We are a sheet-metal and machining shop that sells handling equipment to factories and warehouses.
Our customers push loaded trolleys by hand. We need a flat driverless robot that drives under a trolley, raises it, carries it and sets it down.

1. Volume: 200 a year. We can look after two or three small moulds, but no press tools. One fitter with a bench and a jack assembles each robot.
2. Load: 500 kg, with its centre within 100 mm of the deck's middle and up to 700 mm above the deck. The robot starts at 0.8 m/s² and stops at 1 m/s² on level floors.
3. Trolleys: 190 mm clear height underneath, 700 mm clear between their wheels. The robot may be 1,000 mm long. It must lift the trolley's wheels at least 15 mm off the floor within 5 seconds, and stay level when the load is off centre.
4. Travel: at least 1 m/s fully loaded. Without a trolley it turns on the spot inside a 1.2 m circle.
5. Floors: indoor concrete, often wet from mopping, with joints up to 4 mm high taken slowly and hollows 6 mm deep.
6. Energy: 6 hours of mixed work between charges, at 48 V. It must use our existing dock, whose contacts stand 49 mm (minus), 69 mm (24 V pilot) and 89 mm (plus) above the floor and deliver 15 A.
7. Safety: detection of people all round, to ISO 3691-4. Each end has a stop button for the standard 22 mm hole, and a light that can be seen in a dim aisle.
8. Breakdown: one person with hand tools and a portable supply can lower the load and free the brakes. The robot takes M10 eyes for towing and hoisting.
9. Service: battery and tyres are changed without removing the deck.
10. Mass: 125 kg at most without load, so that it can go on a small tail lift.

# The design

## What 500 kg asks of a flat robot

I size for 610 kg: the load and up to 110 kg of robot.

- Stopping at 1 m/s² takes 610 N. On a damp floor I count on a friction of about 0.35, so the driven tyres must carry 610 / 0.35 = 1.74 kN.
- Starting takes 610 × 0.8 + 610 × 9.81 × 0.02 = 608 N.
- The lift raises the load and an 18 kg deck: 518 × 9.81 = 5.1 kN.
- Under a 190 mm trolley I set the lowered deck at 172 mm. A 40 mm stroke takes it to 212 mm, 22 mm above the trolley's rest height.

## Choices that settle the layout

| Question | Option | Sized at the brief's limits | Result |
|---|---|---|---|
| Grip | Drive wheels pressed down by springs alone | Need 1.74 kN; the empty robot weighs 1.1 kN and would be lifted off its casters | Out |
| | Drive wheels fixed to the frame | A 6 mm hollow leaves them hanging | Out |
| | Drive wheel and rear caster on a rocker | Grip rises with the load | Chosen |
| Lift | Scissor, 300 mm arms folded to 40 mm | Starts at 7.7°: 5.1 / tan 7.7° = 38 kN | Out |
| | Four screw jacks | Need a synchronising drive round battery and wheels, and hold only by friction or brake | Out |
| | Four cranks, 20 mm throw | 5.1 kN × 0.02 m = 102 Nm; no torque at either end | Chosen |
| Second lift shaft | Its own gearmotor | The worm box would stand where the battery lies | Out |
| | Chain from the first | One motor, always in step | Chosen |

The drive wheels stand at mid-length, 500 mm apart, so the robot turns about its middle. With 42 mm corner chamfers, the 620 × 850 mm body sweeps 1,005 mm.

## Rockers that turn load into grip

Each rocker pivots 190 mm behind the drive axle and 128 mm in front of its caster's swivel. The pivots carry 318 / 508 = 63% of a centred weight, and the drive wheels take 128 / 318 = 40% of that, or 1.5 kN. A spring of 305 N at each rocker's nose brings the pair to about 2.2 kN. With the load 100 mm forward I estimate 1.8 kN at rest. A full stop takes about 0.3 kN off that and leaves 1.5 kN, which is less than the 1.74 kN. Only with about 0.1 kN of rolling resistance is it still enough: 1.5 × 0.35 + 0.1 = 0.63 kN, against 0.61 kN. That is too thin for a stop that protects people: the body must grow by 100 mm to spread the casters, with pivots and springs worked out afresh for the added weight. None of the changes I name is in the model that follows yet; all of them hold up its release.

The swing of 2.4° gives 190 × tan 2.4° = 8 mm at the wheel. Polyurethane pads end it. The pivot pin turns in sealed, self-lubricating bushes, since mop water reaches it.

The wheel hub is dished over its bearing housing. The load line therefore falls between the two 6204 bearings, and the reducer carries torque only.

**Drive torque.** Starting needs 608 × 0.06 / 2 = 18 Nm a wheel for 1.6 s. A 1.27 Nm servo through 15:1 gives about 17 Nm continuously. The limit is 25 Nm at speed, and 36 Nm below 0.3 m/s. At 3,000 rpm the wheel turns at 200 rpm, or 1.26 m/s.

## A lift that can also pull

A trolley may touch one edge of the deck first. So each crank's roller runs between two tracks of a yoke, and pushes the deck up on one and pulls it down on the other. All four cranks are keyed in line, and this keeps the deck level. Of four 16 mm posts, three take the side loads. Only one has a close round bush; two bushes are slotted and one is wide, so the deck can flex without binding.

**Lift torque.** The need is 102 Nm before friction, about 118 Nm by estimate. A 200 W servo, a 15:1 gearhead and a 30:1 worm box are rated at 140 Nm. At 45° a second that is 140 × 0.785 = 110 W at the shaft. With the load 100 mm rearward, the rear shaft takes about 68 Nm, so the 08B chain pulls 68 / 0.0326 = 2.1 kN.

The worm box rides on the front shaft. A steel angle with a rubber bush holds it to the base plate, so the box needs no exact alignment. Self-aligning bearings allow for welded walls that aren't quite square.

## Steel below, aluminium on top

The frame is a weldment, mostly of laser-cut plates, and tabs place its walls in the base plate. Bores that need accuracy are reamed after welding. The deck is aluminium: its 5 mm top alone weighs 0.516 m² × 0.005 × 2,700 = 7 kg, and would weigh 20 kg in steel.

| Pieces | Material | Process | What it asks of the shape |
|---|---|---|---|
| Base plate, walls, side frames | S235, 5 mm | Laser, weld, tap | Tabs, flat plates |
| Caster bar, pivot pads, rocker arms | S355, 12 and 15 mm | Laser, weld, ream | Bores finished last |
| Covers, lids, light rails | DC01, 1.5 mm | Laser, bend | One bend radius |
| Deck frame, plate, rims | 5052 aluminium | Laser, bend, weld | Straight bends |
| Deck ribs | 6061 aluminium | Saw, drill | Stock sections |
| Lift shafts, cranks, axles | C45 | Turn, mill | Keyways in one line |
| Yokes | 16MnCr5 | Mill, harden, grind | Open tracks |
| Tyres | Cast polyurethane | Pour on the hub, turn | Grooved rim |
| Front caster wells | PP | Injection mould | 2° draft, plain two-plate tool |
| Guide bushes | Acetal | Turn | Run dry |
| Cable ducts | PA12 | Nylon powder printing | No tool |

Motors, reducers, bearings, chain, casters, battery, drives, sensors, computer and safety controller are bought.

## Seeing, stopping and charging

A scanner stands at each corner and looks through the 18 mm slot between body and lowered deck. Two on a diagonal would see all round in the open, but a trolley's legs cast shadows, and more viewpoints help to fill them. A two-channel safety controller removes drive torque and brake supply after a controlled stop.

Three silver-plated copper bars meet the dock at its three heights. The pilot voltage closes the charging contactor, so the plus bar is dead away from the dock, and a flat robot can still charge.

## Leads that move, and leads that mustn't

Cables pass the frame walls round their ends or in two closed ducts, the left one between the chain's strands. Each rocker's motor, brake and encoder leads are tied to the wall and then run in a slack length. A drawer connector joins each end's light, camera and stop button as the end slides home.

## Building and servicing it

1. Weld the frame, deck and rockers; then ream, tap and coat them.
2. Fit the front casters, boxed electronics and boards.
3. Build both lift shafts on the bench and lower them into open saddles in the walls; close the chain.
4. Jack the drive modules in from below, then put the wheels on from the side.
5. Lay the harness, fit the dust covers, lower the deck and screw it to the yokes.
6. Slide in the battery, then fit the ends and side covers.

The rear end comes off after eight screws and the battery after two more. A wheel comes off sideways behind its side cover.

## Verdict on each need

| Need | Verdict |
|---|---|
| 200 a year, few moulds | Met: two moulds, no press tools. Assembly by one fitter is to be tried; besides the jack, the bench needs an arbor press for the lift shafts |
| 500 kg load | Drive torque met; lift torque depends on the supplier confirming 140 Nm; structure, and grip in starts and stops, to be tested; a reverse start on a damp floor falls short, and the front casters have no reserve for joints |
| Fit under the trolley | Met: 172 mm high, 624 mm wide over screw heads, 892 mm long over stop buttons, 992 mm once lengthened |
| 15 mm lift in 5 s, level | 22 mm less deck flex; 4 s plus ramps; to be tested under load |
| 1 m/s; 1.2 m circle | Met: 1.26 m/s; 1,005 mm, or 1,091 mm once lengthened |
| 4 mm joints, 6 mm hollows, wet floor | 8 mm of wheel travel; joints and sealing to be tested |
| 6 hours | To be tested, but likely missed: 960 Wh allows a mean of 160 W, and the 24 V side alone can take 113 W, which leaves less than 47 W for driving and lifting, and a full load at 1 m/s takes 120 W at the tyres. A bigger pack must be sized on a real shift, at a cost in weight and room |
| Dock | Met: bars at 49, 69 and 89 mm |
| ISO 3691-4, stop buttons, lights | Buttons and lights fitted at both ends; performance levels and scanner fields must be worked out before release; safety functions, and the lights in a dim aisle, to be tested |
| Breakdown | Provided: M10 seats, brake release key, rescue socket; with the front end off, 15 turns on the worm lower the deck; one person has yet to try this under a loaded trolley |
| Service | Met for battery and drive tyres; the rear casters come down with their drive modules once the leads and four pivot screws a side are undone, but reaching those leads with the deck on is to be tried; missed for the front casters, whose screws lie under the deck; these must be screwed on from below |
| 125 kg | Estimated at 100 to 110 kg; longer body and bigger pack come on top, and may use up the 15 kg left above 110; to be weighed |

These are the trade-offs I accept, except where I name a change:

- **Joints from rest.** On a dry floor, with a friction of about 0.5 and the load centred, I expect the robot to start over about 3 mm. With it 100 mm forward, only about 1.3 mm. It has to take higher joints rolling. On a damp floor it manages less. This stays open: if it has stopped against a joint, it must back off and take a run, and that routine must be written and proved on a wet floor before release.
- **Grip in reverse.** A full start in reverse, with the load 100 mm forward, needs a friction of about 0.37. That is more than the 0.35 I count on when the floor is damp, so the wheels may slip there. The longer wheelbase must cure this.
- **No equaliser in front.** On an uneven floor one front caster may carry the whole front load: about 3.0 kN standing and 3.8 kN in a full stop, against a rating of 3.9 kN. That leaves nothing for the jolt of a joint: stronger casters of that height must be found.
- **Light front casters.** In a full stop in reverse, with the load 100 mm rearward, they keep less than 100 N. That is too near to tipping: as the body grows, the pivots must move back to leave them more. That takes weight off the drive wheels, so the grip in stops and reverse starts must be worked out again with it.
- **Soft lift mounting.** At full torque the lift motor's tail may dip by 3 to 5 mm of the 6 mm below it.
- **Lift gearing.** The 140 Nm of the combined gearing must be confirmed with its supplier.
- **Isolation.** Only drawing back the battery isolates the robot. A lockable isolator at the battery, worked from outside, must be added, and room found for it.

design.py (build123d, millimetres) builds the pieces and their assembly, and ends with product, the parts list, where each made piece names the folder of its shop programs. Its other words: bodies: what moves as one, the first standing still; joins: how the copies of a body hold; joints: a tree, each at 0 in the pose drawn; stops: copies that meet at the end of a range; loops: pins that close a linkage; couples: gears, screws, belts and cables; rolls: how it runs on the floor; springs: their two ends; cables: drawn only; order: each copy with the way it comes from, and how far; show: about six seconds of the product at work; along: threaded on before the wire is fixed; carries: the load of its use; yearly: how many are made in a year; spec: the ratings, loads, sizes and flows of such a product; drives: what moves each axis; tools: tool points with their payload. Part 1 of 5:

FILE: design.py
"""Low-profile under-ride transport robot: two driven wheels on rockers, four casters, and a deck that cranks raise and lower.

The front is -y, the robot's left is +x. Where a piece has a left and a right copy, the left is copy 1; likewise front before rear.
"""
import math
from collections import namedtuple
from functools import cache

from build123d import *


SIDES, ENDS = (1, -1), (-1, 1)

# ---------------------------------------------------------------- outside
WIDTH, LENGTH, CORNER = 620, 850, 42
Z_SKIRT, Z_LIP, Z_LIGHT, Z_BODY, Z_RIM, Z_DECK = 17, 35, 53, 121, 139, 172
SKIN, SKIN_BEND = 1.5, 1.5  # steel covers
PANEL, PANEL_BEND = 2, 2  # aluminium sheet, and the switch bracket
SEAM_Y, SEAM = 275, 0.6  # where end covers and side covers meet
SEAM_SCREW_OFFSET, SEAM_SCREW_Z = 12, (27, 107)
LIGHT_END_Y, LIGHT_SLOPE, LIGHT_DEPTH, LIGHT_LAND = 322, 18, 25, 1.5
EAR_SCREW_Z = 61
STOP_X, STOP_Z, STOP_HOLE = 143, 75, 22.3  # IEC 60947-5-1 mounting hole
FACE_SCREW_X, FACE_SCREW_Z = (-219, -20, STOP_X - 28, STOP_X + 28, 219), 63
LIP_SCREW_X, LIP_HOLE_X, LIP_SCREW_Z = 249, 219, 27
NOTCH_WIDE, NOTCH_NARROW, NOTCH_HIGH = 76, 58, 8
DECK_SCREW_X, DECK_SCREW_Y = 272, 378
WINDOW_Y, WINDOW_Z, WINDOW_LONG, WINDOW_HIGH = -181, 69, 90, 58  # charging contacts, on the left side
PORT_Y, BUTTON_Z, BUTTON_HOLE, SOCKET_Z, SOCKET_HOLE = -92, 85, 18, 50, (22, 25)
SIDE_RETURN = 15
SCANNER_X, SCANNER_Y, SCANNER_Z, SCANNER_HOLE = 255, 370, 75, 72
CAMERA_Y, CAMERA_SCREW_X = 399, 20

# ---------------------------------------------------------------- frame
PLATE, PAD = 5, 12
Z_FLOOR = Z_SKIRT + PLATE
WALL_X, WALL_Y, WALL_EAR = 128, 372, 48  # outer face, end, half the width of the saddle round a lift shaft
WALL_TAB_Y, WALL_TAB = (-150, 356), 20
CUT_PLAY = 0.4  # of a tab, tube or spigot in a laser-cut opening
BEAM_Y, BEAM_WIDE, BEAM_HIGH, BEAM_WALL, BEAM_CORNER = 140, 50, 25, 3, 5
Z_BEAM_TOP = Z_BODY - PANEL
Z_BEAM = Z_BEAM_TOP - BEAM_HIGH
Z_PAD = Z_BEAM - PAD
COVER_PLAY, LEG_FREE, LEG_RELIEF = 0.7, 75, 1  # an end unit clears the frame by so much a side; its legs are free of the lid for so long, and their screws draw them in
SIDE_X = WIDTH / 2 - SKIN - COVER_PLAY  # the face that the covers are screwed to
SIDE_FACE = SIDE_X + SKIN
FRAME_X = SIDE_X - PLATE
SIDE_TOP, POST_START, WELL_Y = 117.5, 245, 66  # a wheel slides out sideways between y = -WELL_Y and WELL_Y
SPLASH, SPLASH_FLANGE, GROMMET_X, GROMMET_Z, GROMMET_HOLE = 3, 24, 150, 88, 26
DUCT_Y, DUCT_Z, DUCT_SIZE, DUCT_WALL, DUCT_COLLAR, DUCT_SCREWS = -102, 99, (52, 28), 2.5, 3, 30
CASTER_BAR_HALF, CASTER_BAR_WAIST, CASTER_RIB_X, CASTER_RIB_HIGH = 38, 36, 180, 22
TIE_BAR_Y = 344  # the outer face of the caster rib in front, and of the stop bar behind
STOP_BAR_THICK, STOP_BAR_Z = 15, (93, 110)
STOP_BAR_Y = TIE_BAR_Y - STOP_BAR_THICK / 2
EYE_Y, EYE_Z, EYE_D, EYE_LONG, EYE_THREAD = 259, 60, 20, 20, 10
LIP_BLOCK, LIP_BLOCK_LONG = 10, 50
HOOD_X, HOOD_Y, HOOD_TOP, HOOD_FOOT_X, HOOD_FOOT_Y = 121, 296, 161, 150, 170
HOOD_SEAL, HOOD_SEAL_LAP, HOOD_SEAL_GRIP = 1.5, 6, 0.3
HOOD_SCREW_X, DUST_SCREW_X, TOP_SCREW_Y, PILLAR_AT, TOP_HOLE = 140, 265, (-82, BEAM_Y), (288, 260), 3.8
RAIL_X, RAIL_INSET, RAIL_TOP, RAIL_WING, RAIL_WING_TOP = 228, 27.5, 72, 32, 49
TAPE, Z_TAPE, TAPE_LEAD_X = (10, 1.6), 43, -100
ANTENNA_AT = (240, -160)

# ---------------------------------------------------------------- running gear
TRACK, WHEEL_D, WHEEL_WIDE, TREAD = 500, 120, 40, 8
Z_AXLE = WHEEL_D / 2
# The frame stands on the front casters and on the rockers' pivots, and a spring at each rocker's nose presses its drive wheel down.
# Springs and pivots give the drive wheels all the weight that the front casters can spare, empty as well as loaded; see the rated load, at the end.
PIVOT_Y, ROCKER_SWING = 190, 2.4
SPRING_X, SPRING_Y, SPRING_D, SPRING_WIRE, SPRING_COILS, SPRING_FREE = 190, -49.5, 25.2, 3.2, 12.5, 110  # 8 N/mm, 305 N as fitted
Z_PERCH, Z_BRIDGE, PERCH_HALF, NOSE_Y, NOSE_Z = 27, 108, 12, -60, (22, 42)
SPRING_SEAT_D, SPRING_SEAT, SPRING_SPIGOT_D, SPRING_SPIGOT = 26, 2, 18, 10
Z_SPRING = Z_PERCH + PLATE + SPRING_SEAT
SPRING_LONG = Z_BRIDGE - SPRING_SEAT - Z_SPRING
ROCKER_X, ROCKER_THICK, ROCKER_EYE, ROCKER_BORE = 205, 15, 42, 42
ROCKER_FACE = ROCKER_X + ROCKER_THICK
ROCKER_LOW, ROCKER_HIGH, FORK_Y = 34, 112, (255, 308)  # the caster plate's fork is welded to both sides of the arm
DROOP = 2  # a gearmotor slopes down by so many degrees, and clears the beam over the whole swing
BUFFER_Y, REAR_BUFFER_X, BUFFER_LONG, BUFFER_WIDE, BUFFER_HIGH = 102, 173, 26, 15, 5
CASTER_X, CASTER_Y, CASTER_D, CASTER_WIDE, CASTER_TRAIL, CASTER_FLANGE, CASTER_HOLES, CASTER_ROOM = 192, 318, 65, 60, 20, 66, 48, 63
CASTER_WELL_R, CASTER_WELL_WALL, CASTER_WELL_TOP, CASTER_WELL_PLAY, CASTER_WELL_DRAFT = 62, 1.6, 73.5, 0.5, 2
CASTER_WELL_EAR, CASTER_WELL_FOOT = 70, 2
BEARING_BORE, BEARING_D, BEARING_WIDE = 20, 47, 14  # 6204
SEAT_D, HUB_SEAT_D = BEARING_BORE + 0.01, BEARING_BORE - 0.01  # k6, and g6 under the wheel
BEARING_GAP, BEARING_FLOAT, SPACER_LONG, SPACER_D = 14, 0.3, 4.5, 27
BEARING_SPAN = 2 * BEARING_WIDE + BEARING_GAP
HOUSING_FLANGE, HOUSING_LIP, LIP_BORE, HOUSING_TUBE, DOWEL_D, DOWEL_LONG = 8, 3, 41, 58, 5, 16
HUB_X = ROCKER_FACE + BEARING_SPAN + SPACER_LONG
HUB_LONG, HUB_WEB, HUB_BOSS, HUB_RIM = 18, 8, 42, 6
HUB_HOLE, HUB_HOLE_CIRCLE, GROOVE_WIDE, GROOVE_DEEP, GROOVE_PITCH = 14, 66, 4, 1.5, 20
TYRE_X = TRACK / 2 - WHEEL_WIDE / 2
AXLE_STUB_D, AXLE_STUB, AXLE_COLLAR, AXLE_COLLAR_D, AXLE_THREAD = 16, 50, 6, 26, 11
WHEEL_NUT_D, WHEEL_NUT = 32, 9.6  # GUK M20 x 1
MOTOR_FRAME, MOTOR_SPIGOT, MOTOR_CIRCLE, MOTOR_SHAFT, MOTOR_FLANGE = 60, 50, 70, 14, 8  # 60 mm servo flange
DRIVE_MOTOR_LONG, LIFT_MOTOR_LONG, BRAKE_LONG, ENCODER_LONG = 78, 58, 30, 18
MOTOR_X, MOTOR_Y, REDUCER_BOX = 170, 72, 64
LEAD_RADIUS, LEAD_ANGLE, BRAKE_LUG, ENCODER_LUG = 37.5, 20, (12, 22), (2, 12)  # where the leads of brake and encoder leave
PIN_D, PIN_COLLAR, PIN_COLLAR_D, PIN_PRESS, PIN_PLAY = 20, 3, 38, 0.03, 0.04
BUSH_D, BUSH_LONG, BUSH_FLANGE, BUSH_FLANGE_D, SEAL_CORD = 23, 20, 1.5, 30, 2  # ISO 3547 flanged bush; an O-ring lies round its flange
BLOCK_LONG, BLOCK_WIDE, BLOCK_UNDER, BLOCK_SCREWS = 60, 56, 20, 40
BLOCK_X = ROCKER_FACE + PIN_COLLAR + BUSH_FLANGE + BLOCK_LONG / 2
PRESS, SLIP, RUN, END_FLOAT = 0.06, 0.05, 0.1, 0.2  # interference of a bush; play of a spigot, of a journal, and of a rocker along its pin
PIN_LONG = ROCKER_THICK + PIN_COLLAR + 2 * BUSH_FLANGE + BLOCK_LONG + END_FLOAT
WASHER_D, WASHER_THICK = 26, 3

# ---------------------------------------------------------------- lift
THROW = 20
STROKE, OVERRUN = 2 * THROW, 1.5  # the posts' collars and end washers stop the deck so far beyond its stroke
CHAIN_PITCH, CHAIN_ROLLER, CHAIN_PLATE, CHAIN_WIDE, CHAIN_SPAN, TEETH, TOOTH_WIDE = 12.7, 8.51, 11.8, 17, 35, 16, 7.2  # ISO 606 08B-1
PITCH_R = CHAIN_PITCH / 2 / math.sin(math.pi / TEETH)
SHAFT_Y, Z_SHAFT, SHAFT_D = CHAIN_SPAN * CHAIN_PITCH / 2, 105, 25
CHAIN_X, SPROCKET_LONG, SPROCKET_HUB = 106, 20, 50
SPROCKET_X = CHAIN_X + TOOTH_WIDE / 2  # its outer face; the hub points inward
GUARD_X, GUARD_Y, GUARD_TOP, GUARD_FOOT, GUARD_ROOF, GUARD_SCREW_Y = 92.5, (-156, 20), 149, 17, 24, (-110, 8)
ALIGN_D, ALIGN_WIDE, ALIGN_LIP, ALIGN_LIP_BORE = 55, 16, 2, 50  # BE20: a 6204 in a steel aligning ring, which swivels by 5 degrees
LIFT_SPIGOT_D, LIFT_SPIGOT, LIFT_FLANGE_D, LIFT_FLANGE, LIFT_CIRCLE, LIFT_SCREW_ANGLE = 62, 4, 98, 7, 84, 25
CRANK_X = WALL_X + BEARING_WIDE + SPACER_LONG
CRANK_THICK, CRANK_HUB, CRANK_EYE, CRANK_PIN_D, CRANK_PRESS, PIN_HEAD = 16, 19, 13, 10, 0.025, 3
SHAFT_END = CRANK_X + CRANK_THICK - 0.5
ROLLER_BORE, ROLLER_D, ROLLER_WIDE = 12, 32, 15  # NATR 12
ROLLER_SEAT_D = ROLLER_BORE + 0.01  # k6
Z_FOOT = Z_SHAFT - THROW + ROLLER_D / 2
FOOT_FRONT, FOOT_WIDE, FOOT_JAW, FOOT_PLAY, FOOT_GAP, FOOT_SCREWS = 24, 12, 10, 0.4, 2, 28
LIFT_X = CRANK_X + CRANK_THICK + FOOT_GAP + FOOT_WIDE / 2
WORM_X, WORM_DROP, WORM_FLANGE, WORM_EARS = 42, 50, 8, (38, 20)
# Size 50, NMRV pattern: 144 high, 120 long, 92 over the hub. Measured from the output's axis: top, foot, ends, input flange, and the holes in its front.
WORM_TOP, WORM_FOOT, WORM_HALF, WORM_FACE, WORM_FEET = 60, -84, 60, 80, (35, -40)
WORM_WIDE, WORM_HUB, WORM_PLAY, GEARHEAD_LONG = 85, 92, 3, 60
WORM_ROOM = (WORM_WIDE + 2 * WORM_PLAY, 2 * WORM_HALF + 2 * WORM_PLAY)  # its opening in base plate, hood and end lid
SUMP_NECK = (MOTOR_FRAME + 2 * WORM_PLAY, WORM_FACE + GEARHEAD_LONG + LIFT_MOTOR_LONG + BRAKE_LONG + WORM_PLAY)  # its width, and its end from the output's axis
GEARHEAD_Y = WORM_FACE - SHAFT_Y
TORQUE_ARM, TORQUE_LEGS, TORQUE_THICK, TORQUE_LONG, TORQUE_SPIGOT, Z_TORQUE = 30, (50, 65), 8, 94, 12, Z_FLOOR + 2
RUBBER_BORE, RUBBER_D, RUBBER_LONG = 16, 32, 17  # rubber-metal bush
SHOE_Y, SHOE_LONG, SHOE_HIGH, SHOE_THICK, SHOE_SCREWS, SHOE_TRAVEL, SHOE_WASHER = -153, 40, 20, 26, 20, 40, 2
Z_SHOE = Z_SHAFT - PITCH_R + CHAIN_PLATE / 2  # its sole lies on the lower strand
POST_X, POST_Y, POST_D, POST_COLLAR_D, POST_SPIGOT, POST_PLAY = 262, 250, 16, 25, 19, 0.4
GUIDE_BUSH_D, GUIDE_BUSH_LONG, GUIDE_FLANGE_D, GUIDE_FLANGE, GUIDE_SCREW, GUIDE_FLOAT = 26, 16, 46, 3, 19, 3
Z_POST_END = Z_BEAM - GUIDE_BUSH_LONG - STROKE - OVERRUN
SWITCH_Y, SWITCH_GAP, SWITCH_SCREWS = 28 - POST_Y, 1, 30
SWITCH_Z = [Z_POST_END - WASHER_THICK / 2 + lift for lift in (0, STROKE)]  # they sense the rim of an end washer

# ---------------------------------------------------------------- deck
DECK_PLATE, DECK_FRAME, RIB, CROSS_RIB_WIDE, RIB_Y, CROSS_RIB_END, END_RIB_Y = 5, 8, 20, 30, 400, 295, 316
Z_DECK_FRAME = Z_RIM + RIB

# ---------------------------------------------------------------- electrics
BATTERY_Y, BATTERY_SIZE, BATTERY_EDGE = 200, (204, 346, 68), 4
RUNNER_THICK, RUNNER_HIGH, RUNNER_Y, RUNNER_FLARE, RUNNER_PLAY = 3, 15, (30, 374), (6, 18), 0.5  # the pack's guide rails
BATTERY_X = PLATE - WALL_X + RUNNER_THICK + RUNNER_PLAY + BATTERY_SIZE[0] / 2
DOCK_LIP, DOCK_PAD, DOCK_PAD_Y, DOCK_PAD_SQUEEZE = 24, (80, 12, 3), 12, 1
DOCK_HIGH = BATTERY_SIZE[2] + DOCK_PAD[2] - DOCK_PAD_SQUEEZE
BRACKET_LONG, BRACKET_LEG, BRACKET_HIGH, BRACKET_THICK, BRACKET_SCREWS, BRACKET_HOLE = 96, 21, 30, 3, 80, (14, 20)
DOCK_X, DOCK_Z, DOCK_SCREWS, DOCK_PINS, DOCK_NOSE, DOCK_BODY = -70, 42, 68, 44, (32, 16, 14), 19  # the blind-mate plug; heights from the base plate
DOCK_Y = BATTERY_Y - BATTERY_SIZE[1] / 2 - 1  # the pack stops short of the dock, so that its bracket alone places it
TRAY_X, TRAY_Y, TRAY_WIDE, TRAY_LONG, TRAY_EDGE = -63, -94, 116, 196, 14
TRAY_SCREWS = [(TRAY_X + s * 48, y) for s in SIDES for y in (-98, -1.5)]
Z_TRAY = Z_FLOOR + PANEL
STANDOFF, BOARD_THICK = 10, 1.6
Z_BOARD = Z_FLOOR + STANDOFF
BOARD_INSET = 5
CONTROL_BOARD, CONTROL_AT = (106, 86), (TRAY_X, -147)
POWER_BOARD, POWER_AT = (106, 86), (TRAY_X, -49)
SHELF_X, SHELF_Y, SHELF_EDGE, SHELF_SCREW_X, SHELF_SCREW_Y = (-118, 88), (58, 240), 14, (-100, -10, 76), BEAM_Y + 14
Z_SHELF = Z_BEAM_TOP + PANEL
Unit = namedtuple("Unit", "size screws")  # a bought case, with two M4 screws on a diagonal
UNIT_FOOT = 3
SERVO, CONVERTER, CHOPPER = Unit((72, 110, 28), (30, 49)), Unit((80, 52, 26), (34, 0)), Unit((30, 110, 36), (-9, 49))
COMPUTER, CONTACTOR = Unit((106, 96, 36), (47, 42)), Unit((38, 50, 42), (13, 19))
SAFETY, NETWORK = Unit((116, 80, 34), (45, 8)), Unit((70, 80, 34), (24, 8))
SERVO_AT = [(194, -134, 90), (-194, -134, 90), (TRAY_X, -232, -90)]  # left wheel, right wheel, lift
CONTACTOR_AT = [(215, -202, 0), (-215, -202, 0)]  # charging, drives
CONVERTER_AT, CHOPPER_AT, COMPUTER_AT = (41, -366, 0), (106, -335, 0), (TRAY_X, -320, 0)
SAFETY_AT, NETWORK_AT = (-48, BEAM_Y - 38, 0), (48, BEAM_Y - 38, 0)
MATE_X, MATE_Z, MATE_SIZE, MATE_GAP, MATE_SCREWS, MATE_TOP_SCREWS = -60, 102, (48, 22, 14), 0.5, 60, 32  # the drawer connector of an end unit
MATE_Y = TIE_BAR_Y + 1.5 * MATE_SIZE[1] + MATE_GAP  # the middle of its plug
CONNECTOR_Y, CONNECTOR_LONG, CONNECTOR_HIGH, CONNECTOR_THICK, CONNECTOR_SCREWS = -154, 164, 82, 25, 120
CONNECTOR_X = SIDE_X - 0.3
BAR_LONG, BAR_HIGH, BAR_THICK, BAR_PITCH, BAR_RECESS, BAR_SCREWS = 84, 16, 12, 20, 3, 60
TERMINAL_D, TERMINAL_WASHER = 7, 0.8
PORT_DEPTH, PORT_THREAD, PORT_NUT = 9, 16, 4
SERVICE_Y, SERVICE_LONG, SERVICE_HIGH, SERVICE_PITCH, SERVICE_Z, SERVICE_HOLE = -142, 96, 84, 36, (90, 60), 24  # on the right side
PEDESTAL, PEDESTAL_SCREWS, PEDESTAL_BORE = 33, 22, 18
SAG_ANGLE, SAG_LONG, SAG_END = 20, 100, 20  # the slack in the leads of a drive's brake and encoder
LANE_X, MOTOR_TIE_Y, MOTOR_TIE_Z = WALL_X + 3.5, 50, 99  # the lane runs between the wall and the reducer
TIE_WIDE, TIE_THICK, TIE_LOOP, TIE_SLOT = 3.6, 1, 6, (6, 4)
LUG_Y = [MOTOR_Y + DRIVE_MOTOR_LONG + y for y in (BRAKE_LUG[0], BRAKE_LONG + ENCODER_LUG[0])]
LUG_TIES = [(y - SAG_LONG - 2 * SAG_END, Z_AXLE + s * LEAD_RADIUS * math.sin(math.radians(LEAD_ANGLE)) - y * math.sin(math.radians(DROOP))) for y, s in zip(LUG_Y, SIDES)]
TIES = [(y - TIE_WIDE, z) for y, z in ((MOTOR_TIE_Y, MOTOR_TIE_Z), *LUG_TIES)]

# ---------------------------------------------------------------- standards
PITCH = {3: 0.5, 4: 0.7, 5: 0.8, 6: 1.0, 8: 1.25, 10: 1.5}
CLEAR = {3: 3.4, 4: 4.5, 5: 5.5, 6: 6.6, 8: 9.0}
Key = namedtuple("Key", "wide high deep long")  # DIN 6885; deep: the keyway in the shaft
STUB_KEY, WHEEL_KEY, CRANK_KEY = Key(5, 5, 3, 32), Key(6, 6, 3.5, 16), Key(6, 6, 3.5, 14)
WORM_KEY, SPROCKET_KEY = Key(8, 7, 4, 63), Key(8, 7, 4, 18)
KEY_PLAY = 0.3  # over the key, in a hub
UP, DOWN, LEFT, RIGHT, BACK, FRONT = (0, 0, 1), (0, 0, -1), (1, 0, 0), (-1, 0, 0), (0, 1, 0), (0, -1, 0)
BOTTOM = (Align.CENTER, Align.CENTER, Align.MIN)


# ================================================================ sketches and features
def outline(points, plane=Plane.XY):
    """A face through the corners (u, v) or (u, v, radius)."""
    ends = []
    for before, here, after in zip(points[-1:] + points[:-1], points, points[1:] + points[:1]):
        p, radius = Vector(here[:2]), here[2] if len(here) > 2 else 0
        a, b = (Vector(before[:2]) - p).normalized(), (Vector(after[:2]) - p).normalized()
        half = math.radians(a.get_angle(b)) / 2
        reach = radius / math.tan(half)
        ends.append((p + a * reach, p + (a + b).normalized() * (radius / math.sin(half) - radius) if radius else None, p + b * reach))
    edges = []
    for (start, middle, end), following in zip(ends, ends[1:] + ends[:1]):
        if middle is not None:
            edges.append(Edge.make_three_point_arc(start, middle, end))
        if (following[0] - end).length > 1e-6:
            edges.append(Edge.make_line(end, following[0]))
    face = Face(Wire(edges))
    return plane * (face if face.normal_at().Z > 0 else -face)


def window(u0, u1, v0, v1, radius=0, plane=Plane.XY):
    return outline([(u0, v0, radius), (u1, v0, radius), (u1, v1, radius), (u0, v1, radius)], plane)


def folded(points, thick, radius, plane=Plane.XY):
    """The section of a bent strip: one face follows the points, the metal lies to their left."""
    ways = [(Vector(b) - Vector(a)).normalized() for a, b in zip(points, points[1:])]
    near, far = [], []
    for p, a, b in zip(points, ways[:1] + ways, ways + ways[-1:]):
        turn = a.cross(b).Z
        q = Vector(p) + Vector(0, 0, 1).cross(a + b) * (thick / (1 + a.dot(b)))
        radii = (0, 0) if abs(turn) < 1e-6 else (radius + thick, radius) if turn > 0 else (radius, radius + thick)
        near.append((*p, radii[0]))
        far.append((q.X, q.Y, radii[1]))
    return outline(near + far[::-1], plane)


def broken(profile):
    """A turned profile of (radius, z) or (radius, z, chamfer), with its chamfers written out."""
    points = []
    for before, here, after in zip(profile[-1:] + profile[:-1], profile, profile[1:] + profile[:1]):
        p = Vector(here[:2])
        for q in (before, after) if len(here) > 2 else ():
            v = p + (Vector(q[:2]) - p).normalized() * here[2]
            points.append((v.X, v.Y))
        if len(here) == 2:
            points.append(here)
    return points


def lathe(profile):
    """Revolves a turned profile about z."""
    revolve(outline(broken(profile), Plane.XZ), Axis.Z)


def plan(inset, radius=0):
    """The eight corners of the robot's footprint, anticlockwise from the right side's front end."""
    w, l, slip = WIDTH / 2, LENGTH / 2, CORNER + inset * math.tan(math.pi / 8)
    half = [(inset - w, slip - l), (slip - w, inset - l), (w - slip, inset - l), (w - inset, slip - l)]
    corners = half + [(-x, -y) for x, y in half]
    return [(*p, radius) for p in corners] if radius else corners


def nose(inset, to_y, radius=0):
    """The front end of the footprint, from one side at y = -to_y round to the other."""
    return [(inset - WIDTH / 2, -to_y), *plan(inset, radius)[:4], (WIDTH / 2 - inset, -to_y)]


def square(pitch, turn=45):
    """Four points on a square of that pitch; with turn 0 they lie on the axes."""
    return circle(pitch * math.sqrt(2), 4, turn)


def circle(d, count, turn=45):
    return [(d / 2 * math.cos(a), d / 2 * math.sin(a)) for a in (math.radians(turn + 360 * k / count) for k in range(count))]


def place(origin, z=UP, x=None):
    return Plane(origin, x_dir=x, z_dir=z).location


def block(x0, x1, y0, y1, z0, z1, radius=0, mode=Mode.ADD):
    extrude(window(x0, x1, y0, y1, radius, Plane.XY.offset(z0)), z1 - z0, mode=mode)


def rod(d, start, along, long, mode=Mode.ADD):
    add(Solid.make_cylinder(d / 2, long, Plane(start, z_dir=along)), mode=mode)


# A hole starts at "at" and runs along "along". thread: its tapped length; point: it is blind and ends in the drill's cone.
Hole = namedtuple("Hole", "at along d depth thread sink point pitch", defaults=(0, 0, False, 0))


def tapped(at, along, m, depth, pitch=None):
    return Hole(at, along, m, depth, depth, pitch=pitch or PITCH[m])


def blind(at, along, m, thread):
    return Hole(at, along, m, thread + 3 * PITCH[m], thread, point=True, pitch=PITCH[m])


def passage(at, along, m, depth):
    return Hole(at, along, CLEAR[m], depth)


def sunk(at, along, m, depth):
    """Countersunk for ISO 10642."""
    return Hole(at, along, CLEAR[m], depth, sink=2.24 * m)


def drill(holes):
    tools = []
    for h in holes:
        r, core = h.d / 2, (h.d - h.pitch) / 2
        side = [(h.sink / 2, 0), (r, h.sink / 2 - r)] if h.sink else [(r, 0)]
        side += [(r, h.thread), (core, h.thread), (core, h.depth), (0, h.depth + 0.6 * core)] if h.point else [(r, h.depth), (0, h.depth)]
        tools.append(place(h.at, h.along) * Solid.revolve(outline([(0, 0), *side], Plane.XZ), 360, Axis.Z))
    add(tools, mode=Mode.SUBTRACT)


def keyseat(key, d, middle, long=None):
    """The keyway in a shaft along z, on its +x side."""
    long = long or key.long
    extrude(window(-key.wide / 2, key.wide / 2, middle - long / 2, middle + long / 2, key.wide / 2, Plane.YZ.offset(d / 2 - key.deep)), key.high, mode=Mode.SUBTRACT)


def key_top(key, d):
    return d / 2 - key.deep + key.high


def keyway(key, d, z0, z1):
    """The keyway in a hub along z, on its +x side."""
    block(0, key_top(key, d) + KEY_PLAY, -key.wide / 2, key.wide / 2, z0, z1, mode=Mode.SUBTRACT)


def unit_screws(unit, at=(0, 0, 0)):
    spots = [Pos(*at[:2]) * Rot(0, 0, at[2]) * Pos(s * unit.screws[0], s * unit.screws[1]) for s in SIDES]
    return [(p.position.X, p.position.Y) for p in spots]


def board_screws(size, at=(0, 0)):
    return [(at[0] + s * (size[0] / 2 - BOARD_INSET), at[1] + e * (size[1] / 2 - BOARD_INSET)) for s in SIDES for e in ENDS]


# ================================================================ frame: one weldment
SCANNERS = [(s * SCANNER_X, e * SCANNER_Y, math.degrees(math.atan2(e, s))) for e in ENDS for s in SIDES]
PEDESTAL_SPOTS = [(x + u, y + v) for x, y, _ in SCANNERS for u, v in square(PEDESTAL_SCREWS, 0)]
FLOOR_UNITS = [*[(SERVO, at) for at in SERVO_AT], *[(CONTACTOR, at) for at in CONTACTOR_AT], (CONVERTER, CONVERTER_AT), (CHOPPER, CHOPPER_AT), (COMPUTER, COMPUTER_AT)]
FLOOR_UNIT_SPOTS = [p for unit, at in FLOOR_UNITS for p in unit_screws(unit, at)]
CONNECTOR_SPOTS = [(CONNECTOR_X - CONNECTOR_THICK / 2, CONNECTOR_Y + e * CONNECTOR_SCREWS / 2) for e in ENDS]
SERVICE_X = PORT_DEPTH - SIDE_X
SERVICE_SPOTS = [(SERVICE_X + BRACKET_HOLE[0], SERVICE_Y + e * BRACKET_SCREWS / 2) for e in ENDS]
BRACKET_SPOTS = [(x + s * BRACKET_SCREWS / 2, y) for x, y in ((DOCK_X, DOCK_Y - BRACKET_HOLE[0]), (BATTERY_X, BATTERY_Y + BATTERY_SIZE[1] / 2 + BRACKET_HOLE[0])) for s in SIDES]
GUARD_SPOTS = [(GUARD_X - 10, y) for y in GUARD_SCREW_Y]
SWITCH_SPOTS = [(-POST_X + s * SWITCH_SCREWS / 2, SWITCH_Y + 15) for s in SIDES]
TORQUE_AT = (WORM_X, -SHAFT_Y - WORM_HALF - TORQUE_ARM)
CASTER_WELL_SPOTS = [(s * CASTER_X, e * CASTER_WELL_EAR - CASTER_Y) for s in SIDES for e in ENDS]
POST_ACCESS = WASHER_D + 4  # the hole under a front guide post
BASE_HOLES = [
    *[sunk((x, y, 0), UP, m, PLATE) for m, spots in ((5, PEDESTAL_SPOTS), (4, CONNECTOR_SPOTS)) for x, y in spots],
    *[tapped((x, y, PLATE), DOWN, 4, PLATE) for x, y in TRAY_SCREWS + SWITCH_SPOTS + GUARD_SPOTS + CASTER_WELL_SPOTS],
    *[tapped((x, y, 0), UP, 4, PLATE) for x, y in FLOOR_UNIT_SPOTS],
    *[tapped((x, y, 0), UP, 5, PLATE) for x, y in BRACKET_SPOTS + SERVICE_SPOTS],
]


def sump(inset=0):
    """The worm box's foot stands in it. Its neck runs on under gearhead, motor and brake, which dip as the torque arm's rubber gives."""
    side, end, neck, reach = [size - inset for size in (WORM_ROOM[0] / 2, WORM_ROOM[1] / 2, SUMP_NECK[0] / 2, SUMP_NECK[1])]
    half = [(side, -end), (side, end), (neck, end), (neck, reach)]
    return outline([(x, y, WORM_PLAY) for x, y in half] + [(-x, y, WORM_PLAY) for x, y in half[::-1]])


@cache
def make_base_plate():
    inner, outer, rear = WALL_X + 1, SIDE_X - 11, POST_Y + 18
    with BuildPart() as plate:
        with BuildSketch():
            add(outline(plan(SKIN + COVER_PLAY, 3)))  # its slanted corners lead the end units' legs on
            for s in SIDES:
                bay = [(inner, -WELL_Y + 1, 8), (WIDTH, -WELL_Y + 1), (WIDTH, WELL_Y), (outer, WELL_Y), (outer, rear, 12), (CASTER_X + 50, rear, 6), (CASTER_X + 50, CASTER_Y),
                       (inner + 8, CASTER_Y), (inner + 8, 240, 8), (inner, 232, 8)]
                add(outline([(s * x, *rest) for x, *rest in bay]), mode=Mode.SUBTRACT)  # the drive module comes up through here, and its wheel slides out
                for e, room in zip(ENDS, (CASTER_WELL_R, CASTER_ROOM)):
                    with Locations((s * CASTER_X, e * CASTER_Y)):
                        Circle(room, mode=Mode.SUBTRACT)
                with Locations((s * POST_X, -POST_Y)):
                    Circle(POST_ACCESS / 2, mode=Mode.SUBTRACT)
                with Locations(*[(s * (WALL_X - PLATE / 2), y) for y in WALL_TAB_Y]):
                    Rectangle(PLATE + CUT_PLAY, WALL_TAB + CUT_PLAY, mode=Mode.SUBTRACT)
            with Locations(TORQUE_AT):
                Circle((TORQUE_SPIGOT + CUT_PLAY) / 2, mode=Mode.SUBTRACT)
            for x, y in (CONTROL_AT, POWER_AT, COMPUTER_AT[:2]):  # closed by the tray and the computer
                add(window(x - 40, x + 40, y - 36, y + 36, 8), mode=Mode.SUBTRACT)
            with Locations((WORM_X, -SHAFT_Y)):  # closed by the sump plate
                add(sump(), mode=Mode.SUBTRACT)
        extrude(amount=PLATE)
        drill(BASE_HOLES)
    return plate.part


@cache
def make_sump_plate():
    """It is pushed against one edge of its opening and welded flush with the base plate's underside, and leaves the lift's gearmotor free."""
    with BuildPart() as plate:
        with BuildSketch():
            add(sump(CUT_PLAY / 2))
        extrude(amount=PANEL)
    return plate.part


@cache
def make_battery_rail():
    """The pack slides along its face x = 0. The flared end leads the pack in."""
    (y0, y1), (out, more) = RUNNER_Y, RUNNER_FLARE
    with BuildPart() as rail:
        extrude(folded([(out, y1 + more), (0, y1), (0, y0)], RUNNER_THICK, RUNNER_THICK), RUNNER_HIGH)
    return rail.part


UPRIGHT = Plane.YZ.offset(-PLATE / 2)  # walls and side frames are drawn in y and z
LIFT_SCREWS = [circle(LIFT_CIRCLE, 1, 90 + k * (90 - LIFT_SCREW_ANGLE))[0] for k in ENDS]  # both lie higher than the side frames, so that drill and driver reach them straight
LIFT_SCREW_SPOTS = [(e * SHAFT_Y + u, Z_SHAFT + v) for e in ENDS for u, v in LIFT_SCREWS]
SHOE_SPOTS = [(SHOE_Y + e * SHOE_SCREWS / 2, Z_SHOE + SHOE_HIGH / 2) for e in ENDS]
DUCT_SPOTS = [(DUCT_Y + e * DUCT_SCREWS / 2, DUCT_Z - DUCT_SIZE[1] / 2 - 8) for e in ENDS]
WALL_HOLES = [tapped((PLATE / 2, y, z), RIGHT, m, PLATE) for m, spots in ((5, LIFT_SCREW_SPOTS), (4, DUCT_SPOTS)) for y, z in spots]


@cache
def make_wall():
    ear_in, ear_out, ear_top, notch = SHAFT_Y - WALL_EAR, SHAFT_Y + WALL_EAR, Z_SHAFT + 29, BEAM_WIDE / 2 + CUT_PLAY
    saddle = (LIFT_SPIGOT_D + CUT_PLAY) / 2
    half = lambda top: [(WALL_Y, Z_FLOOR), (WALL_Y, top, 10), (ear_out, top, 5), (ear_out, ear_top, 10), (ear_in, ear_top, 10), (ear_in, Z_BEAM_TOP)]
    with BuildPart() as wall:
        with BuildSketch(UPRIGHT):
            add(outline(half(STOP_BAR_Z[0]) + [(-y, *rest) for y, *rest in half(Z_PAD)[::-1]]))
            for y in WALL_TAB_Y:
                add(window(y - WALL_TAB / 2, y + WALL_TAB / 2, Z_SKIRT + 0.5, Z_FLOOR))
            add(window(BEAM_Y - notch, BEAM_Y + notch, Z_BEAM, Z_BODY), mode=Mode.SUBTRACT)
            for e in ENDS:
                y0, y1, low = e * SHAFT_Y - saddle, e * SHAFT_Y + saddle, Z_SHAFT - LIFT_SPIGOT_D / 2
                add(outline([(y0, low, saddle), (y1, low, saddle), (y1, ear_top - 3), (y1 + 3, ear_top), (y0 - 3, ear_top), (y0, ear_top - 3)]), mode=Mode.SUBTRACT)  # the finished shaft drops in from above
            with Locations((DUCT_Y, DUCT_Z)):
                RectangleRounded(*[size + 2 * CUT_PLAY for size in DUCT_SIZE], 6, mode=Mode.SUBTRACT)
            with Locations(*[(y, z - SHOE_TRAVEL / 2) for y, z in SHOE_SPOTS]):
                SlotOverall(SHOE_TRAVEL + CLEAR[5], CLEAR[5], rotation=90, mode=Mode.SUBTRACT)
            with Locations(*[(y, z + e * (TIE_LOOP + TIE_SLOT[1]) / 2) for y, z in TIES for e in ENDS]):
                RectangleRounded(*TIE_SLOT, 1, mode=Mode.SUBTRACT)
        extrude(amount=PLATE)
        drill(WALL_HOLES)
    return wall.part


def cover_spots(e):
    """Screws of the covers round one seam, as (y, z): two of the side cover, then three of the end cover."""
    return [(e * (SEAM_Y + k * SEAM_SCREW_OFFSET), z) for k in (-1, 1) for z in SEAM_SCREW_Z] + [(e * LIGHT_END_Y, EAR_SCREW_Z)]


def post_end(e):
    """The end of a side frame that reaches under an end cover, with an ear over the light."""
    foot, ear = LIGHT_END_Y - 4, LIGHT_END_Y + 9
    return [(e * y, *rest) for y, *rest in [(foot, Z_FLOOR), (foot, Z_LIGHT + 1), (ear, Z_LIGHT + 1, 3), (ear, EAR_SCREW_Z + 9, 5), (SEAM_Y + 25, SIDE_TOP, 5)]]


SIDE_FRAME_HOLES = [tapped((PLATE / 2, y, z), RIGHT, 4, PLATE) for y, z in cover_spots(1)]
FRONT_POST_HOLES = [tapped((PLATE / 2, y, z), RIGHT, 4, PLATE) for y, z in cover_spots(-1)]


@cache
def make_side_frame():
    with BuildPart() as frame:
        with BuildSketch(UPRIGHT):
            add(outline([(WELL_Y, Z_FLOOR), *post_end(1), (WELL_Y, SIDE_TOP, 10)]))
            for y0, y1, top in ((WELL_Y + 14, 156, 80), (170, EYE_Y - 22, 70), (EYE_Y + 20, 304, 74)):
                add(window(y0, y1, 38, top, 10), mode=Mode.SUBTRACT)
            with Locations((EYE_Y, EYE_Z)):
                Circle((EYE_D + CUT_PLAY) / 2, mode=Mode.SUBTRACT)
        extrude(amount=PLATE)
        drill(SIDE_FRAME_HOLES)
    return frame.part


@cache
def make_front_post():
    with BuildPart() as post:
        with BuildSketch(UPRIGHT):
            add(outline([(2 - POST_START, Z_FLOOR), *post_end(-1), (2 - POST_START, SIDE_TOP, 5)]))
            add(window(-304, -EYE_Y - 20, 38, 74, 10), mode=Mode.SUBTRACT)
            with Locations((-EYE_Y, EYE_Z)):
                Circle((EYE_D + CUT_PLAY) / 2, mode=Mode.SUBTRACT)
        extrude(amount=PLATE)
        drill(FRONT_POST_HOLES)
    return post.part


EYE_HOLE = tapped((0, 0, 0), DOWN, EYE_THREAD, EYE_LONG)


@cache
def make_eye_seat():
    """It lies flush behind a side cover, is welded on the inside only, and takes an M10 swivel eye for hoisting and towing."""
    with BuildPart() as seat:
        rod(EYE_D, (0, 0, 0), DOWN, EYE_LONG)
        drill([EYE_HOLE])
    return seat.part


def splash_holes(s):
    return [tapped((s * x, TOP_SCREW_Y[0], Z_BEAM_TOP), DOWN, 3, SPLASH) for x in (HOOD_SCREW_X, DUST_SCREW_X)]


@cache
def make_left_splash_wall():
    """It parts the wheel's well from the electrics; its flange carries the dust cover."""
    section = [(-WELL_Y, Z_FLOOR), (-WELL_Y, Z_BEAM_TOP), (-WELL_Y - SPLASH_FLANGE, Z_BEAM_TOP)]
    with BuildPart() as wall:
        extrude(folded(section, SPLASH, SPLASH, Plane.YZ.offset(WALL_X)), SIDE_X - 0.5 - WALL_X, dir=LEFT)
        drill([Hole((GROMMET_X, -WELL_Y, GROMMET_Z), FRONT, GROMMET_HOLE, SPLASH), *splash_holes(1)])
    return wall.part


@cache
def make_right_splash_wall():
    with BuildPart() as wall:
        add(make_left_splash_wall())
        mirror(about=Plane.YZ, mode=Mode.REPLACE)
    return wall.part


SPRING_HOLE = passage((SPRING_X, SPRING_Y, 0), UP, 5, PLATE)


@cache
def make_spring_bridge():
    """It spans the corner between wall and splash wall, and takes the upper end of the rocker's spring."""
    end, back = ROCKER_X - 1, SPRING_Y + SPRING_SEAT_D / 2
    with BuildPart() as bridge:
        extrude(outline([(WALL_X, -WELL_Y), (end, -WELL_Y), (end, back, 6), (WALL_X, back)]), PLATE)
        drill([SPRING_HOLE])
    return bridge.part


SHELF_SPOTS = [(x, SHELF_SCREW_Y) for x in SHELF_SCREW_X]
PIVOT_BEAM_HOLES = [tapped((x, y - BEAM_Y, BEAM_HIGH / 2), DOWN, 3, BEAM_WALL) for x, y in SHELF_SPOTS + [(s * x, BEAM_Y) for s in SIDES for x in (HOOD_SCREW_X, DUST_SCREW_X)]]


@cache
def make_pivot_beam():
    with BuildPart() as tube:
        with BuildSketch(Plane.YZ):
            RectangleRounded(BEAM_WIDE, BEAM_HIGH, BEAM_CORNER)
            RectangleRounded(BEAM_WIDE - 2 * BEAM_WALL, BEAM_HIGH - 2 * BEAM_WALL, BEAM_CORNER - BEAM_WALL, mode=Mode.SUBTRACT)
        extrude(amount=FRAME_X, both=True)
        drill(PIVOT_BEAM_HOLES)
    return tube.part


def bush_seat(x, y):
    """The seats of all four guide bushes are reamed in the welded frame, from the jig that also reams the deck for its posts."""
    return Hole((x, y, PAD), DOWN, GUIDE_BUSH_D, PAD, sink=GUIDE_BUSH_D + 1)


CASTER_REACH = CASTER_FLANGE / math.sqrt(2)  # the flange stands corner to corner along x and y
CASTER_SPOTS = square(CASTER_HOLES, 0)
CASTER_BAR_HOLES = [passage((s * CASTER_X + u, v, PAD), DOWN, 8, PAD) for s in SIDES for u, v in CASTER_SPOTS]
CASTER_BAR_TAPS = [tapped((s * x, CASTER_Y - y, PAD), DOWN, m, PAD) for s in SIDES for m, (x, y) in ((3, PILLAR_AT), (4, (POST_X, POST_Y + GUIDE_SCREW)))]
CASTER_BAR_SEATS = [bush_seat(s * POST_X, CASTER_Y - POST_Y) for s in SIDES]


@cache
def make_caster_bar():
    """It runs from side to side, and carries the front casters and the front guide bushes."""
    front, waist, post, tip = -CASTER_BAR_HALF, CASTER_BAR_WAIST - CASTER_BAR_HALF, CASTER_Y - POST_Y, CASTER_X + CASTER_REACH
    half = [(CASTER_X - CASTER_REACH - front, front, 15), (CASTER_X, -CASTER_REACH, 8), (tip + 30, 30, 10), (FRAME_X, 30), (FRAME_X, CASTER_Y - POST_START), (POST_X + 20, CASTER_Y - POST_START, 3),
            (POST_X + 20, post + 21, 10), (POST_X - 21, post + 21, 10), (CASTER_X + 22, CASTER_REACH, 15), (CASTER_X - 12, CASTER_REACH, 15), (CASTER_X - 32, 30, 15), (WALL_X - PLATE, 30, 15), (WALL_X - 35, waist, 15)]
    with BuildPart() as bar:
        extrude(outline(half + [(-x, *rest) for x, *rest in half[::-1]]), PAD)
        drill(CASTER_BAR_HOLES + CASTER_BAR_TAPS + CASTER_BAR_SEATS)
    return bar.part


MATE_SPOTS = [MATE_X + s * MATE_SCREWS / 2 for s in SIDES]
CASTER_RIB_HOLES = [tapped((x, MATE_Z - Z_BEAM, PAD), DOWN, 4, PAD) for x in MATE_SPOTS]
STOP_BAR_HOLES = [tapped((-x, MATE_Z, 0), UP, 4, STOP_BAR_THICK) for x in MATE_SPOTS]


@cache
def make_caster_rib():
    """It stands on the caster bar. The tee that they make stays under 90 MPa when one caster takes 3 kN."""
    half = [(CASTER_RIB_X, 0), (CASTER_RIB_X, 8, 3), (WALL_X + 10, CASTER_RIB_HIGH, 20)]
    with BuildPart() as rib:
        extrude(outline(half + [(-x, *rest) for x, *rest in half[::-1]]), PAD)
        drill(CASTER_RIB_HOLES)
    return rib.part


SWING = math.tan(math.radians(ROCKER_SWING))
Z_REAR_BUFFER = Z_BEAM + BUFFER_HIGH + (STOP_BAR_Y + BUFFER_WIDE / 2 - PIVOT_Y) * SWING


@cache
def make_stop_bar():
    """It ties the walls' rear ends, and its buffers meet the caster plates at the end of the rockers' swing."""
    (low, high), tip, top = STOP_BAR_Z, REAR_BUFFER_X + BUFFER_LONG / 2, Z_BEAM_TOP - 1
    half = [(WALL_X + 6, low, 3), (WALL_X + 18, Z_REAR_BUFFER, 8), (tip, Z_REAR_BUFFER), (tip, top, 5), (WALL_X - 10, top, 10), (WALL_X - 26, high, 10)]
    with BuildPart() as bar:
        extrude(outline(half + [(-x, *rest) for x, *rest in half[::-1]]), STOP_BAR_THICK)
        drill(STOP_BAR_HOLES)
    return bar.part


BLOCK_SPOTS = [(BLOCK_X + u, PIVOT_Y + v) for u, v in square(BLOCK_SCREWS)]
BLOCK_DOWELS = [(BLOCK_X, PIVOT_Y + e * BLOCK_SCREWS / 2) for e in ENDS]
PIVOT_PAD_HOLES = [tapped((x, y, 0), UP, 6, PAD) for x, y in BLOCK_SPOTS] + [tapped((*PILLAR_AT, PAD), DOWN, 3, PAD), tapped((POST_X + GUIDE_SCREW, POST_Y, PAD), DOWN, 4, PAD)]
PIVOT_PAD_SEATS = [bush_seat(POST_X, POST_Y)._replace(sink=0), *[Hole((x, y, 0), UP, DOWEL_D, PAD) for x, y in BLOCK_DOWELS]]


@cache
def make_pivot_pad():
    """Both pads are clamped on one flat jig plate for welding. Their dowel holes, which set the wheels parallel, are reamed afterwards."""
    inner, front, rear, side = ROCKER_X - 1, BUFFER_Y - BUFFER_LONG / 2 - 4, POST_Y + 21, BLOCK_X - BLOCK_LONG / 2 + 2
    corners = [(inner, front, 4), (inner + 18, front, 4), (inner + 40, BEAM_Y - 15, 8), (POST_X + 22, BEAM_Y - 15, 6), (POST_X + 22, PIVOT_Y - 30, 8), (FRAME_X, PIVOT_Y - 10), (FRAME_X, rear),
               (POST_X - 21, rear, 8), (POST_X - 21, PIVOT_Y + 42, 8), (side, PIVOT_Y + 28, 6), (side, BEAM_Y + 8, 8), (inner, BEAM_Y - 6, 6)]
    with BuildPart() as plate:
        extrude(outline(corners), PAD)
        drill(PIVOT_PAD_HOLES + PIVOT_PAD_SEATS)
    return plate.part


TORQUE_PIN_HOLE = blind((0, 0, RUBBER_LONG - 0.5), DOWN, 6, 11)
TORQUE_PIN = [(0, 0.5 - PLATE), (TORQUE_SPIGOT / 2, 0.5 - PLATE, 1), (TORQUE_SPIGOT / 2, 0), ((RUBBER_BORE - RUN) / 2, 0), ((RUBBER_BORE - RUN) / 2, RUBBER_LONG - 0.5, 1), (0, RUBBER_LONG - 0.5)]


@cache
def make_torque_pin():
    """It is plug-welded into the base plate from below."""
    with BuildPart() as pin:
        lathe(TORQUE_PIN)
        drill([TORQUE_PIN_HOLE])
    return pin.part


LIP_BLOCK_X = (LIP_SCREW_X + LIP_HOLE_X) / 2
LIP_BLOCK_HOLES = [tapped((x - LIP_BLOCK_X, -LIP_BLOCK / 2, 0), BACK, 4, LIP_BLOCK) for x in (LIP_SCREW_X, LIP_HOLE_X)]

@cache
def make_lip_block():
    with BuildPart() as bar:
        Box(LIP_BLOCK_LONG, LIP_BLOCK, LIP_BLOCK)
        drill(LIP_BLOCK_HOLES)
    return bar.part


# ================================================================ drive module
ROCKER_SEAT = Z_PAD - BUFFER_HIGH - (PIVOT_Y - BUFFER_Y + BUFFER_LONG / 2) * SWING  # meets a buffer at the end of the swing
MOTOR_SPOTS, HOUSING_DOWELS = circle(MOTOR_CIRCLE, 4), circle(MOTOR_CIRCLE, 2, 90)
ROCKER_SCREWS, ROCKER_DOWELS = circle(MOTOR_CIRCLE, 4, 45 - DROOP), circle(MOTOR_CIRCLE, 2, -DROOP)


@cache
def make_rocker_arm():
    """Drawn about the axle: x runs to the rear, y up. The caster plate's fork takes over where the arm thins; both stay under 90 MPa with 3 kN on the caster."""
    side = [(0, ROCKER_LOW), (FORK_Y[0] - 31, ROCKER_LOW, 30), (FORK_Y[0] + 18, Z_PAD, 20), (FORK_Y[1], Z_PAD), (FORK_Y[1], Z_BEAM + 8, 4), (FORK_Y[0] + 25, ROCKER_HIGH, 20),
            (PIVOT_Y + 25, ROCKER_HIGH, 25), (PIVOT_Y - 35, ROCKER_SEAT, 25), (0, ROCKER_SEAT)]
    with BuildPart() as arm:
        with BuildSketch() as profile:
            add(outline([(y, z - Z_AXLE, *radius) for y, z, *radius in side]))
            Circle(ROCKER_EYE)
            fillet([v for v in profile.vertices() if 10 < v.X < ROCKER_EYE and v.Y != 0], 15)
            low, high = [z - Z_AXLE for z in NOSE_Z]
            add(outline([(NOSE_Y, low, 4), (0, -ROCKER_EYE + 1), (0, high + 14), (NOSE_Y, high, 4)]))  # the nose, for the spring's perch
        extrude(amount=ROCKER_THICK)
        drill([Hole((x, 0, 0), UP, d, ROCKER_THICK) for x, d in ((0, ROCKER_BORE), (PIVOT_Y, PIN_D))])
        chamfer([e for e in arm.edges().filter_by(GeomType.CIRCLE) if e.is_closed], 0.5)
        drill([passage((x, y, 0), UP, 6, ROCKER_THICK) for x, y in ROCKER_SCREWS] + [Hole((x, y, 0), UP, DOWEL_D, ROCKER_THICK) for x, y in ROCKER_DOWELS])
    return arm.part


@cache
def make_spring_perch():
    """It is welded to the inner face of the rocker's nose, in front of the reducer."""
    tip, front, back = SPRING_X - SPRING_SEAT_D / 2, NOSE_Y + 1, SPRING_Y + PERCH_HALF
    with BuildPart() as perch:
        extrude(outline([(tip, front, 6), (ROCKER_X, front), (ROCKER_X, back), (tip, back, 6)]), PLATE)
        drill([SPRING_HOLE])
    return perch.part


SPRING_SEAT_HIGH = SPRING_SEAT + SPRING_SPIGOT
SPRING_SEAT_PROFILE = [(0, 0), (SPRING_SEAT_D / 2, 0, 0.3), (SPRING_SEAT_D / 2, SPRING_SEAT, 0.3), (SPRING_SPIGOT_D / 2, SPRING_SEAT), (SPRING_SPIGOT_D / 2, SPRING_SEAT_HIGH, 2), (0, SPRING_SEAT_HIGH)]
SPRING_SEAT_HOLE = tapped((0, 0, SPRING_SEAT_HIGH), DOWN, 5, SPRING_SEAT_HIGH)


@cache
def make_spring_seat():
    with BuildPart() as seat:
        lathe(SPRING_SEAT_PROFILE)
        drill([SPRING_SEAT_HOLE])
    return seat.part


@cache
def make_rocker_spring():
    """A compression spring with closed ends, as fitted. The rocker's swing moves it by 10 mm each way."""
    with BuildPart() as spring:
        lathe([p[:2] for p in ring(SPRING_D - 2 * SPRING_WIRE, SPRING_D, SPRING_LONG)])
    return spring.part


CASTER_PLATE_HOLES = [passage((u, v, PAD), DOWN, 8, PAD) for u, v in CASTER_SPOTS]


@cache
def make_caster_plate():
    """Drawn about the caster's swivel; the corner at -x, +y lies under the stop bar's buffer."""
    inner, outer, (tip, root) = ROCKER_X - CASTER_X, ROCKER_FACE + CUT_PLAY - CASTER_X, [y - CASTER_Y for y in FORK_Y]
    land = (REAR_BUFFER_X - BUFFER_LONG / 2 - 3 - CASTER_X, STOP_BAR_Y + BUFFER_WIDE / 2 + 3 - CASTER_Y)
    corners = [(inner - 13, tip, 3), (inner, tip), (inner, root), (outer, root), (outer, tip), (outer + 13, tip, 3), (outer + 13, outer + 13 - CASTER_REACH, 4), (CASTER_REACH, 0, 4), (0, CASTER_REACH, 8),
               (land[1] - CASTER_REACH, land[1], 6), (*land, 4), (-CASTER_REACH, 0, 8), (-13, 13 - CASTER_REACH, 10)]
    with BuildPart() as plate:
        extrude(outline(corners), PAD)
        drill(CASTER_PLATE_HOLES)
    return plate.part


HOUSING_DEEP = BEARING_SPAN + BEARING_FLOAT
HOUSING_LONG = HOUSING_DEEP + HOUSING_LIP
AXLE_HOUSING = [(BEARING_D / 2, 0, 0.5), (ROCKER_EYE, 0, 0.5), (ROCKER_EYE, HOUSING_FLANGE, 0.5), (HOUSING_TUBE / 2, HOUSING_FLANGE), (HOUSING_TUBE / 2, HOUSING_LONG, 1),
                (LIP_BORE / 2, HOUSING_LONG), (LIP_BORE / 2, HOUSING_DEEP), (BEARING_D / 2, HOUSING_DEEP)]
AXLE_HOUSING_HOLES = [passage((x, y, 0), UP, 6, HOUSING_FLANGE) for x, y in MOTOR_SPOTS]
AXLE_HOUSING_DOWELS = [Hole((x, y, 0), UP, DOWEL_D, HOUSING_FLANGE) for x, y in HOUSING_DOWELS]


@cache
def make_axle_housing():
    """Its bore is H7: the outer rings slide in, and float between the lip and the rocker arm, so that no load is locked into the balls."""
    with BuildPart() as housing:
        lathe(AXLE_HOUSING)
        drill(AXLE_HOUSING_HOLES + AXLE_HOUSING_DOWELS)
    return housing.part


AXLE_SEAT = HUB_X + HUB_LONG - ROCKER_FACE
AXLE_END, AXLE_START = AXLE_SEAT + AXLE_THREAD, -AXLE_COLLAR - AXLE_STUB
AXLE = [(0, AXLE_START), (AXLE_STUB_D / 2 - 0.01, AXLE_START, 1), (AXLE_STUB_D / 2 - 0.01, -AXLE_COLLAR), (AXLE_COLLAR_D / 2, -AXLE_COLLAR, 0.5), (AXLE_COLLAR_D / 2, 0, 0.5),
        (SEAT_D / 2, 0), (SEAT_D / 2, BEARING_SPAN), (HUB_SEAT_D / 2, BEARING_SPAN + 1), (HUB_SEAT_D / 2, AXLE_END, 1), (0, AXLE_END)]  # the outer end is threaded M20 x 1
STUB_KEY_AT, WHEEL_KEY_AT = AXLE_START + 4 + STUB_KEY.long / 2, AXLE_SEAT - 1.5 - WHEEL_KEY.long / 2


@cache
def make_axle():
    with BuildPart() as axle:
        lathe(AXLE)
        keyseat(STUB_KEY, AXLE_STUB_D, STUB_KEY_AT)
        keyseat(WHEEL_KEY, BEARING_BORE, WHEEL_KEY_AT)
    return axle.part


def ring(bore, d, long, edge=0.3):
    return [(bore / 2, 0, edge), (d / 2, 0, edge), (d / 2, long, edge), (bore / 2, long, edge)]


BEARING_SLEEVE, SPACER = ring(BEARING_BORE + 0.2, SPACER_D, BEARING_GAP), ring(BEARING_BORE + 0.2, SPACER_D, SPACER_LONG)


@cache
def make_bearing_sleeve():
    with BuildPart() as sleeve:
        lathe(BEARING_SLEEVE)
    return sleeve.part


@cache
def make_spacer():
    with BuildPart() as spacer:
        lathe(SPACER)
    return spacer.part


RIM_R, RIM_START = WHEEL_D / 2 - TREAD, TYRE_X - HUB_X
WHEEL_HUB = [(BEARING_BORE / 2, 0, 0.5), (RIM_R - HUB_RIM, 0, 2), (RIM_R - HUB_RIM, RIM_START, 1), (RIM_R, RIM_START), (RIM_R, HUB_WEB, 1), (HUB_BOSS / 2, HUB_WEB),
             (HUB_BOSS / 2, HUB_LONG, 1), (BEARING_BORE / 2, HUB_LONG, 0.5)]
WHEEL_HUB_HOLES = [Hole((x, y, HUB_WEB), DOWN, HUB_HOLE, HUB_WEB) for x, y in circle(HUB_HOLE_CIRCLE, 6, 30)]
TYRE_MIDDLE, TYRE_CROWN = RIM_START + WHEEL_WIDE / 2, 0.4
GROOVES = [TYRE_MIDDLE + e * GROOVE_PITCH / 2 - GROOVE_WIDE / 2 for e in ENDS]


def rim_grooves(mode):
    for z in GROOVES:
        revolve(window(RIM_R - GROOVE_DEEP, RIM_R, z, z + GROOVE_WIDE, plane=Plane.XZ), Axis.Z, mode=mode)


@cache
def make_wheel_hub():
    """Dished over the axle housing, so that the load line falls between the bearings. Two grooves lock the tyre on the rim."""
    with BuildPart() as hub:
        lathe(WHEEL_HUB)
        rim_grooves(Mode.SUBTRACT)
        keyway(WHEEL_KEY, BEARING_BORE, 0, HUB_LONG)
        drill(WHEEL_HUB_HOLES)
    return hub.part


TYRE = [(RIM_R, RIM_START), (WHEEL_D / 2 - TYRE_CROWN, RIM_START, 1.5), (WHEEL_D / 2, TYRE_MIDDLE), (WHEEL_D / 2 - TYRE_CROWN, RIM_START + WHEEL_WIDE, 1.5), (RIM_R, RIM_START + WHEEL_WIDE)]


@cache
def make_tyre():
    """Polyurethane, cast on the hub's knurled and primed rim, and turned true with a slight crown."""
    with BuildPart() as tyre:
        lathe(TYRE)
        rim_grooves(Mode.ADD)
    return tyre.part


PIN_HOLES = [blind((0, 0, PIN_LONG), DOWN, 6, 15), blind((0, 0, 0.5), UP, 6, 15)]
PIN_SEAT_D, JOURNAL_D, JOURNAL_START = PIN_D + PIN_PRESS, PIN_D - PIN_PLAY, ROCKER_THICK + PIN_COLLAR
